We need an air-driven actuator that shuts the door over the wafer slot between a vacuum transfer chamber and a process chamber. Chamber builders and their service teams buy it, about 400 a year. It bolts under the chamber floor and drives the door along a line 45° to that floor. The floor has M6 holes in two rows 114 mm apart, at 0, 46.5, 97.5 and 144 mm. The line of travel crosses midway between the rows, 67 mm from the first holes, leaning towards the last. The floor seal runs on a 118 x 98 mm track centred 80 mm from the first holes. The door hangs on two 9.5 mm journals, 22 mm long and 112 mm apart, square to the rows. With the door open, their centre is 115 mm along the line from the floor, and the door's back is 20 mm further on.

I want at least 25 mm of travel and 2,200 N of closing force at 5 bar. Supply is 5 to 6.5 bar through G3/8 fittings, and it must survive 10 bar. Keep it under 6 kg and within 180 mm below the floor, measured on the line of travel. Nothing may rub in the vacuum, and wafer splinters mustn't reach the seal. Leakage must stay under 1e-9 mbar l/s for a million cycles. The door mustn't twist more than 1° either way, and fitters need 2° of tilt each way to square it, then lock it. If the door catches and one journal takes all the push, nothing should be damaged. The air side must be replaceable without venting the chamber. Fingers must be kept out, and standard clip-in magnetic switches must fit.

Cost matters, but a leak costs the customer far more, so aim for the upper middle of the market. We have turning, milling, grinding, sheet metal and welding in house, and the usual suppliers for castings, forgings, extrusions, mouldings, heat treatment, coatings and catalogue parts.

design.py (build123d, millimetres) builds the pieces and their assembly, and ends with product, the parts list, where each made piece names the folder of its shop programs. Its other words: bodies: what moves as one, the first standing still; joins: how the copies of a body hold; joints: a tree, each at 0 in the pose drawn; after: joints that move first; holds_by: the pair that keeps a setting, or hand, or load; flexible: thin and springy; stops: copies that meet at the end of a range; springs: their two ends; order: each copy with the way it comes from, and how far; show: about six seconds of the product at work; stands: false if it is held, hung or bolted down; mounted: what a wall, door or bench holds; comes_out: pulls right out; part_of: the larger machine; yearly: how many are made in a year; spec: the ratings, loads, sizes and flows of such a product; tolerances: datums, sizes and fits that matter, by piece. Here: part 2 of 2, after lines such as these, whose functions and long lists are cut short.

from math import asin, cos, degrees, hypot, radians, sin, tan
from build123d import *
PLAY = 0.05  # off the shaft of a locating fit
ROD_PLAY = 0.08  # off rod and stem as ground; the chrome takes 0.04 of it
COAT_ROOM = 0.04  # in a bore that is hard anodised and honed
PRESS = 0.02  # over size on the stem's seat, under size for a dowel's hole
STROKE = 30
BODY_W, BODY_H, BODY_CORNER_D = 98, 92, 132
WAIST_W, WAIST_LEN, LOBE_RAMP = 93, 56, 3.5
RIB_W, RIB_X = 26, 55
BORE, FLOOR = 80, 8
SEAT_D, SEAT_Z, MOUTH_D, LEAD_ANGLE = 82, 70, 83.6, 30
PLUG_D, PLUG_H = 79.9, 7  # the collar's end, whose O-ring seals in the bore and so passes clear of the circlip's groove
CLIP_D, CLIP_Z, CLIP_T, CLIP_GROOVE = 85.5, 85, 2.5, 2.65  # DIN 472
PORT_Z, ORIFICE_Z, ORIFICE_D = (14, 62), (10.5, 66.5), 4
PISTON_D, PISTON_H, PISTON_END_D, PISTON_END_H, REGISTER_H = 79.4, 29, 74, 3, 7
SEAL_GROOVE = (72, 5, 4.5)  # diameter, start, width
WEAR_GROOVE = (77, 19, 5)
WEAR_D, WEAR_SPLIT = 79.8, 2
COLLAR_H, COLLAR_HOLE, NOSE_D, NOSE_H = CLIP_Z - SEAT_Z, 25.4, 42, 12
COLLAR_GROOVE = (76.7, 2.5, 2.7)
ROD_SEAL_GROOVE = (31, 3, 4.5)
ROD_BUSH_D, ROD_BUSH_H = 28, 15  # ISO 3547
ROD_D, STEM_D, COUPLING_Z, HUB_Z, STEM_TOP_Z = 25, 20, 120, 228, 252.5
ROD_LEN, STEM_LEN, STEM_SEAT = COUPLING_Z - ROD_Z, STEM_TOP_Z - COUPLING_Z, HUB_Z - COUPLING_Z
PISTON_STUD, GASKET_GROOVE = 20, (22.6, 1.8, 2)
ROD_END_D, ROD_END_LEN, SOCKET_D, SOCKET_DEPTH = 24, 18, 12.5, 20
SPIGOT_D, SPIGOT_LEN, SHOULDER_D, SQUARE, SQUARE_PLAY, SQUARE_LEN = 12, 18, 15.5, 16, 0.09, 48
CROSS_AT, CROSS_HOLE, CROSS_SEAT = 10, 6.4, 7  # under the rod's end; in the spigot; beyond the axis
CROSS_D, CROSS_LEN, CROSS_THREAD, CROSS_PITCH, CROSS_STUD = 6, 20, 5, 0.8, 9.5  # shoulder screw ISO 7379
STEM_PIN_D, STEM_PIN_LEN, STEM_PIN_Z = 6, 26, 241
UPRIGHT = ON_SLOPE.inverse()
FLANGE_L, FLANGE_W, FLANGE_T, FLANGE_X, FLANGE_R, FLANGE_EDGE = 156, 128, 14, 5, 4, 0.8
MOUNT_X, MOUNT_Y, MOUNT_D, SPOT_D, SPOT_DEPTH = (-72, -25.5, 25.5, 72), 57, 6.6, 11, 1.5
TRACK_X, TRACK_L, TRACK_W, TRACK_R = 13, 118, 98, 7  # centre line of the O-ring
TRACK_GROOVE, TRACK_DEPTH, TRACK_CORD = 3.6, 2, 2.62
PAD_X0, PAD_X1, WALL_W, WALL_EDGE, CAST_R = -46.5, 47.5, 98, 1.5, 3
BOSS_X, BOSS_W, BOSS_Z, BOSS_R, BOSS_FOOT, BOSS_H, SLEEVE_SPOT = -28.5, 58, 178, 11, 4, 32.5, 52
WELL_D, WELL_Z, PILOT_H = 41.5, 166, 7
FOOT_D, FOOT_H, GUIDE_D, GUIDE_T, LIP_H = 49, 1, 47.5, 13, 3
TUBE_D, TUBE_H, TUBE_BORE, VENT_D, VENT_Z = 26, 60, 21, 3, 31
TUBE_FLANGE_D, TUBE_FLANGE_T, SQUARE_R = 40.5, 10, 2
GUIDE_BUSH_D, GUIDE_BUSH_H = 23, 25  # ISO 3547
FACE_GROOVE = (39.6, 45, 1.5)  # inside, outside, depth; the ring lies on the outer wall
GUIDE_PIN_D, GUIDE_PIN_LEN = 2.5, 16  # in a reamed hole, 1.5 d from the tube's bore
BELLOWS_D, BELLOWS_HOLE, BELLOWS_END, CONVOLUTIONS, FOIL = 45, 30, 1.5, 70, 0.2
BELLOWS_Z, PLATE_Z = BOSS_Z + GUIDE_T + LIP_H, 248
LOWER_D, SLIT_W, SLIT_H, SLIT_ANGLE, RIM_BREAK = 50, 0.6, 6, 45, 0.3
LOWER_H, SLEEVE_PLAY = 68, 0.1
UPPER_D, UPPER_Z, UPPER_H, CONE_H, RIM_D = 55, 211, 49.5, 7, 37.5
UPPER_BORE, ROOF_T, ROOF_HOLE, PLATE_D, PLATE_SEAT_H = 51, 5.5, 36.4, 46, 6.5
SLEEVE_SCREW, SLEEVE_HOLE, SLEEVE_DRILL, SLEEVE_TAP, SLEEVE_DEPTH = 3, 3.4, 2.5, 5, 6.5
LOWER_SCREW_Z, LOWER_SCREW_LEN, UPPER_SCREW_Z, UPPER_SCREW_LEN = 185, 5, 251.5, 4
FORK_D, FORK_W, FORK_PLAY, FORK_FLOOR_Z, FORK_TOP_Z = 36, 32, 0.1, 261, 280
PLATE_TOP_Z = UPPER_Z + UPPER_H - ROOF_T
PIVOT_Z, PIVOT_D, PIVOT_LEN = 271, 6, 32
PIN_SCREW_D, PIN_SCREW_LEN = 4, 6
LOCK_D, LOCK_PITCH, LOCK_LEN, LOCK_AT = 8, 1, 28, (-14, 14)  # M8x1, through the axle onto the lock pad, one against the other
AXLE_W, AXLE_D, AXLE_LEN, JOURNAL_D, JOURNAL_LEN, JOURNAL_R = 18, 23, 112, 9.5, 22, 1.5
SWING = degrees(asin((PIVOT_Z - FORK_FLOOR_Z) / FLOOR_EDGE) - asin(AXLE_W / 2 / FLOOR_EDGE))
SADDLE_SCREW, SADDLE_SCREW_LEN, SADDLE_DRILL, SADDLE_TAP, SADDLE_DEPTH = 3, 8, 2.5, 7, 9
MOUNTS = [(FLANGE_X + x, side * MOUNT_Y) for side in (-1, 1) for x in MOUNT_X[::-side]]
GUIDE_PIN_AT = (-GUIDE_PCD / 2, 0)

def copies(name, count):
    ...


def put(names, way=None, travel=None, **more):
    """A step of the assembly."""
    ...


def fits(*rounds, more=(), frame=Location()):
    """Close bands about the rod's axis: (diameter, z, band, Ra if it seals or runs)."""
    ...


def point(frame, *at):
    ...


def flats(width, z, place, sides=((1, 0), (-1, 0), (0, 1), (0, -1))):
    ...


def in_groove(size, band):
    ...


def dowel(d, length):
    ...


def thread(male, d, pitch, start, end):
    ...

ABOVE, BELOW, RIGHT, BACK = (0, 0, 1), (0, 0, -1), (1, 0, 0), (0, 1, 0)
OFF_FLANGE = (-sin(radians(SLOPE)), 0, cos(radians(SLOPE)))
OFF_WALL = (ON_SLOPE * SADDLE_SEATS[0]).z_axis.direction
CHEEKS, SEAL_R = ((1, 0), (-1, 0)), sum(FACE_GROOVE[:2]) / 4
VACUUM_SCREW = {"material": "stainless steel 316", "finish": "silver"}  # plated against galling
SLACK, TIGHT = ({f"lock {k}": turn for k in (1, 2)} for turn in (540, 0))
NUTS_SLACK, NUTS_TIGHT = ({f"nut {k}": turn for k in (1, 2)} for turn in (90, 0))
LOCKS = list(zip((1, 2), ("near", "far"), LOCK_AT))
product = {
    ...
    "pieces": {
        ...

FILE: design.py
        "Coupling screw": {"bought": f"shoulder screw ISO 7379 {CROSS_D}x{CROSS_LEN} M{CROSS_THREAD}", "material": "alloy steel 42CrMo4", "finish": "blackened steel",
                           "threads": [thread(True, CROSS_THREAD, CROSS_PITCH, (0, 0, -CROSS_LEN), (0, 0, -CROSS_LEN - CROSS_STUD))]},  # 4 Nm with thread lock
        "Stem pin": {"bought": f"spring pin ISO 8752 {STEM_PIN_D}x{STEM_PIN_LEN}", "material": "stainless spring steel 301", "finish": "stainless steel"},
        "Pivot pin": dowel(PIVOT_D, PIVOT_LEN),

        "Pin screw": {"bought": f"ISO4026 M{PIN_SCREW_D}x{PIN_SCREW_LEN}", **VACUUM_SCREW},  # 1 Nm
        "Lock nut": {"bought": f"ISO4035 M{LOCK_D}x{LOCK_PITCH}", "material": "stainless steel 316", "finish": "stainless steel"},  # 6 Nm, with the screw held
        "Lower sleeve screw": {"bought": f"ISO7380 M{SLEEVE_SCREW}x{LOWER_SCREW_LEN}", **VACUUM_SCREW},  # vented; its bore is left out
        "Upper sleeve screw": {"bought": f"ISO4026 M{SLEEVE_SCREW}x{UPPER_SCREW_LEN}", **VACUUM_SCREW},
        "Cable saddle": {"bought": "screw-on cable tie saddle 16 x 10 x 7", "material": "PA6", "finish": "#eeeed8 plastic"},
        "Saddle screw": {"bought": f"ISO7380 M{SADDLE_SCREW}x{SADDLE_SCREW_LEN}", "material": "stainless steel 304", "finish": "#25221e stainless steel"},
        "Guard screw": {"bought": f"ISO7380 M{SADDLE_SCREW}x{SADDLE_SCREW_LEN}", "material": "stainless steel 304", "finish": "#25221e stainless steel"},  # thread locked
        "Label": {"bought": "self-adhesive polyester label 26 x 18", "material": "PET", "finish": "white plastic", "flexible": True},
    },
    "bodies": {
        "frame": ["Bracket-1", "Cylinder body-1"],
        "rod": ["Rod-1", "Piston-1", "Piston seal-1", "Piston O-ring-1", "Magnet-1", "Wear ring-1", *copies("Bumper", 2),
                "Coupling screw-1", "Stem-1", "Stem pin-1", "Fork-1", "Lock pad-1", "Bellows ring-1", "Upper sleeve-1", "Upper sleeve screw-1"],
        "axle": ["Axle-1", "Pivot pin-1", "Pin screw-1"],
        "near lock": ["Lock screw-1"],
        "far lock": ["Lock screw-2"],
        "near nut": ["Lock nut-1"],
        "far nut": ["Lock nut-2"],
    },
    "joins": [
        ["Rod bush-1", "Collar-1", "press"], ["Guide bush-1", "Guide tube-1", "press"], ["Guide pin-1", "Bracket-1", "press"],
        ["Stem-1", "Fork-1", "press"], ["Stem pin-1", "Fork-1", "press"],
        ["Bellows-1", "Guide-1", "weld"], ["Bellows ring-1", "Fork-1", "weld"],  # laser welds, all round
        ["Circlip-1", "Cylinder body-1", "snap"], ["Wear ring-1", "Piston-1", "snap"],
        ["Bumper-1", "Piston-1", "glue"], ["Bumper-2", "Piston-1", "glue"], ["Label-1", "Cylinder body-1", "glue"],
    ],
    "joints": [
        {"name": "stroke", "type": "slide", "on": "frame", "moves": "rod", "at": [0, 0, BODY_H], "axis": [0, 0, 1], "range": [0, STROKE], "holds_by": "load"},
        {"name": "align", "type": "hinge", "on": "rod", "moves": "axle", "at": [0, 0, PIVOT_Z], "axis": [1, 0, 0], "range": [-SWING, SWING],
         "after": {**NUTS_SLACK, **SLACK}, "holds_by": ["Lock screw-1", "Lock pad-1"]},
        *[{"name": f"lock {k}", "type": "screw", "on": "axle", "moves": f"{side} lock", "at": [0, y, PIVOT_Z], "axis": [0, 0, 1], "pitch": LOCK_PITCH,
           "range": [0, 360 * LOCK_LEN / LOCK_PITCH], "comes_out": True, "after": NUTS_SLACK, "holds_by": [f"Lock nut-{k}", "Axle-1"]} for k, side, y in LOCKS],
        *[{"name": f"nut {k}", "type": "screw", "on": f"{side} lock", "moves": f"{side} nut", "at": [0, y, PIVOT_Z + AXLE_W / 2], "axis": [0, 0, 1], "pitch": LOCK_PITCH,
           "range": [0, 360 * (LOCK_LEN - AXLE_W) / LOCK_PITCH], "comes_out": True} for k, side, y in LOCKS],
    ],
    "stops": [
        {"joint": "stroke", "at": 0, "between": ["Bumper-1", "Cylinder body-1"]},
        {"joint": "stroke", "at": STROKE, "between": ["Bumper-2", "Collar-1"]},
        *[{"joint": "align", "at": side * SWING, "between": ["Axle-1", "Lock pad-1"]} for side in (-1, 1)],
    ],
    # The compressed bellows pushes the stem out with about 105 N; air drives both ways
    "springs": [{"copy": "Bellows-1", "from": ["frame", [0, 0, BELLOWS_Z]], "to": ["rod", [0, 0, PLATE_Z - BELLOWS_END]]}],

    "order": [
        put("Bracket-1"),
        put("Guide pin-1", ABOVE, 25),
        put("Guide O-ring-1", ABOVE, 15),
        {"group": "feedthrough", "steps": [  # a jig on the stem's square lines up the guide's holes for the weld
            put("Fork-1"), put("Stem-1", BELOW, 35), put("Stem pin-1", RIGHT, 35), put(["Bellows-1", "Bellows ring-1"], BELOW, 155), put("Guide-1", BELOW, 100)]},
        put("@feedthrough", ABOVE, 120),
        {"group": "tube", "steps": [put("Guide tube-1"), put("Guide bush-1", ABOVE, 30)]},
        put("@tube", BELOW, 140),
        put(copies("Guide screw", 4), BELOW, 100),
        {"group": "cylinder", "steps": [
            put("Cylinder body-1"),
            {"group": "piston", "steps": [
                put("Rod-1"), put("Piston O-ring-1", BELOW, 30), put("Piston-1", BELOW, 35), put("Bumper-1", BELOW, 10), put("Bumper-2", ABOVE, 90),
                put("Magnet-1", BELOW, 25), put("Piston seal-1", BELOW, 15), put("Wear ring-1", ABOVE, 100)]},
            put("@piston", ABOVE, 90),
            {"group": "collar", "steps": [
                put("Collar-1"), put("Rod bush-1", ABOVE, 20), put("Rod seal-1", BELOW, 10), put("Collar O-ring-1", BELOW, 10)]},
            put("@collar", ABOVE, 55),
            put("Circlip-1", ABOVE, 40)]},
        put("@cylinder", BELOW, 35),
        put(copies("Through bolt", 4), BELOW, 110),
        put("Coupling screw-1", RIGHT, 85),
        put("Guard-1", RIGHT, 45), put(copies("Guard screw", 2), RIGHT, 30),
        {"put": ["Flange O-ring-1"], "path": [[40 * v for v in OFF_FLANGE], [0, 0, 150]]},
        put("Lower sleeve-1", ABOVE, 105), put("Lower sleeve screw-1", BACK, 15),
        put("Lock pad-1", ABOVE, 30),
        put("Upper sleeve-1", ABOVE, 75), put("Upper sleeve screw-1", BACK, 15),
        put("Axle-1", ABOVE, 25),
        put("Pivot pin-1", RIGHT, 40), put("Pin screw-1", ABOVE, 15),
        put(copies("Lock screw", 2), ABOVE, 25), put(copies("Lock nut", 2), ABOVE, 15),
        put("Cable saddle-1", OFF_WALL, 20), put("Saddle screw-1", OFF_WALL, 20),
        put(copies("Cable saddle", 3)[1:], RIGHT, 15), put(copies("Saddle screw", 3)[1:], RIGHT, 15),
        put("Label-1", (1, -1, 0), 10),
    ],
    "show": [
        {"move": {"stroke": STROKE}, "seconds": 1.2},
        {"move": NUTS_SLACK, "seconds": 0.2}, {"move": SLACK, "seconds": 0.4}, {"move": {"align": 3}, "seconds": 0.4},  # setting the door
        {"move": {"align": 0}, "seconds": 0.4}, {"move": TIGHT, "seconds": 0.4}, {"move": NUTS_TIGHT, "seconds": 0.2},
        {"move": {"stroke": 0}, "seconds": 1.2},
        {"move": {"stroke": STROKE}, "seconds": 1.2},
        {"move": {"stroke": 0}, "seconds": 1.2},
    ],

    "tolerances": {  # before coating
        "Cylinder body": {**fits((BORE + COAT_ROOM, BODY_H / 2, "JS7", 0.4), (SEAT_D + COAT_ROOM, CLIP_Z - 2, "JS7")),
                          "datums": [[0, -WAIST_W / 2 + 2, BODY_H], [SEAT_D / 2, 0, CLIP_Z - 2]]},
        "Piston": fits((PISTON_D, PISTON_END_H + 1, "h9"), in_groove(SEAL_GROOVE, "js9"), in_groove(WEAR_GROOVE, "h8"), (ROD_D, PISTON_H - REGISTER_H / 2, "H8", 0.8)),
        "Wear ring": fits((WEAR_D, WEAR_GROOVE[2] / 2, "js9"), (WEAR_GROOVE[0], WEAR_GROOVE[2] / 2, "H9")),
        "Collar": fits((SEAT_D - PLAY, COLLAR_H - 3, "h7"), (PLUG_D, PLUG_H - 1, "h8"), (NOSE_D - PLAY, COLLAR_H + NOSE_H / 2, "h8"), (ROD_BUSH_D, COLLAR_H + NOSE_H / 2, "H7"),
                       in_groove(COLLAR_GROOVE, "h9"), in_groove(ROD_SEAL_GROOVE, "JS9")),
        "Rod": fits((ROD_D - ROD_PLAY, ROD_LEN / 2, "js6", 0.2), in_groove(GASKET_GROOVE, "h9"), (SOCKET_D, ROD_LEN - 3, "H12"),
                    more=[{"at": [ROD_END_D / 2 - 2, 0, ROD_LEN - CROSS_AT], "d": CROSS_D, "size": "H12", "position": 0.15}]),
        "Stem": fits((STEM_D - ROD_PLAY, STEM_SEAT - 10, "js6", 0.2), (STEM_D + PRESS, STEM_LEN - 3, "js5"), (SPIGOT_D, -3, "h10"),
                     more=[*flats(SQUARE - SQUARE_PLAY, SQUARE_LEN / 2, 0.012), {"at": [SPIGOT_D / 3, 0, -CROSS_AT], "d": CROSS_HOLE, "size": "H12", "position": 0.15}]),
        "Bracket": {**fits((NOSE_D, BODY_H + PILOT_H / 2, "H8"), (TUBE_D, BOSS_Z - 5, "H7"), frame=UPRIGHT, more=[
            {"at": point(UPRIGHT, *GUIDE_PIN_AT, BOSS_Z - 5), "d": GUIDE_PIN_D - PRESS, "size": "JS7", "position": 0.1},
            {"at": point(UPRIGHT, 0, SEAL_R, BOSS_Z - FACE_GROOVE[2]), "place": 0.05, "ra": 0.4},
            {"at": [TRACK_X, TRACK_W / 2, -TRACK_DEPTH], "place": 0.05, "ra": 0.4}]),
            "datums": [point(UPRIGHT, 0, WALL_W / 3, BODY_H), point(UPRIGHT, NOSE_D / 2, 0, BODY_H + PILOT_H / 2), [MOUNTS[0][0], MOUNT_D / 2 - MOUNT_Y, -FLANGE_T / 2]]},
        "Guide": fits((TUBE_D, GUIDE_T / 2, "H7"), (GUIDE_D - SLEEVE_PLAY, GUIDE_T / 2, "h8"), more=[{"at": [SEAL_R, 0, 0], "place": 0.1, "ra": 0.4}]),
        "Guide tube": fits((TUBE_D - PLAY, TUBE_H / 3, "js7"), (GUIDE_BUSH_D, TUBE_H - GUIDE_BUSH_H / 2, "H7"), more=flats(SQUARE, -TUBE_FLANGE_T / 2, 0.012)),
        "Lower sleeve": fits((GUIDE_D, SLIT_H + 2, "H9")),
        "Upper sleeve": fits((PLATE_D, UPPER_H - ROOF_T - PLATE_SEAT_H / 2, "H8")),
        "Fork": fits((STEM_D, 5, "JS6"), (PLATE_D - PLAY, PLATE_TOP_Z - HUB_Z - 2, "h8"),
                     more=[{"at": [-(FORK_W + AXLE_W) / 4, 0, PIVOT_Z - HUB_Z], "d": PIVOT_D + PLAY, "size": "JS7"},
                           *flats(AXLE_W + 2 * FORK_PLAY, PIVOT_Z - PIVOT_D - HUB_Z, 0.04, CHEEKS)]),
        "Axle": fits(*[(JOURNAL_D, side * (AXLE_LEN + JOURNAL_LEN) / 2, "h7") for side in (-1, 1)],
                     more=[{"at": [AXLE_W / 3, 0, 0], "d": PIVOT_D + PLAY, "size": "JS7"}, *flats(AXLE_W, PIVOT_D, 0.05, CHEEKS)]),
        "together": [["Fork", "Stem"]],
    },
    "spec": {
        # Each port fills and empties its own side of the piston; the two never meet
        "flows": [{"of": "air", "bar": 10, "in": [RIB_X - 2, 0, port], "out": [PISTON_END_D / 2 + 1.5, 0, orifice], "bore": ORIFICE_D} for port, orifice in zip(PORT_Z, ORIFICE_Z)],
        "size": [None, None, 289],
        "mates": [["Cylinder body-1", "G3/8"]],
        "work": [{"drive": "stroke", "by": "fluid", "out": "stroke", "travel": STROKE, "newtons": 2400, "rated": 3300}],
        "loads": [{"in": "Cylinder body-1", "bar": 10},
                  *[{"on": "Axle-1", "newtons": 2500, "way": list(BELOW), "at": [0, side * (AXLE_LEN + JOURNAL_LEN) / 2, PIVOT_Z]} for side in (-1, 1)]],
    },
}
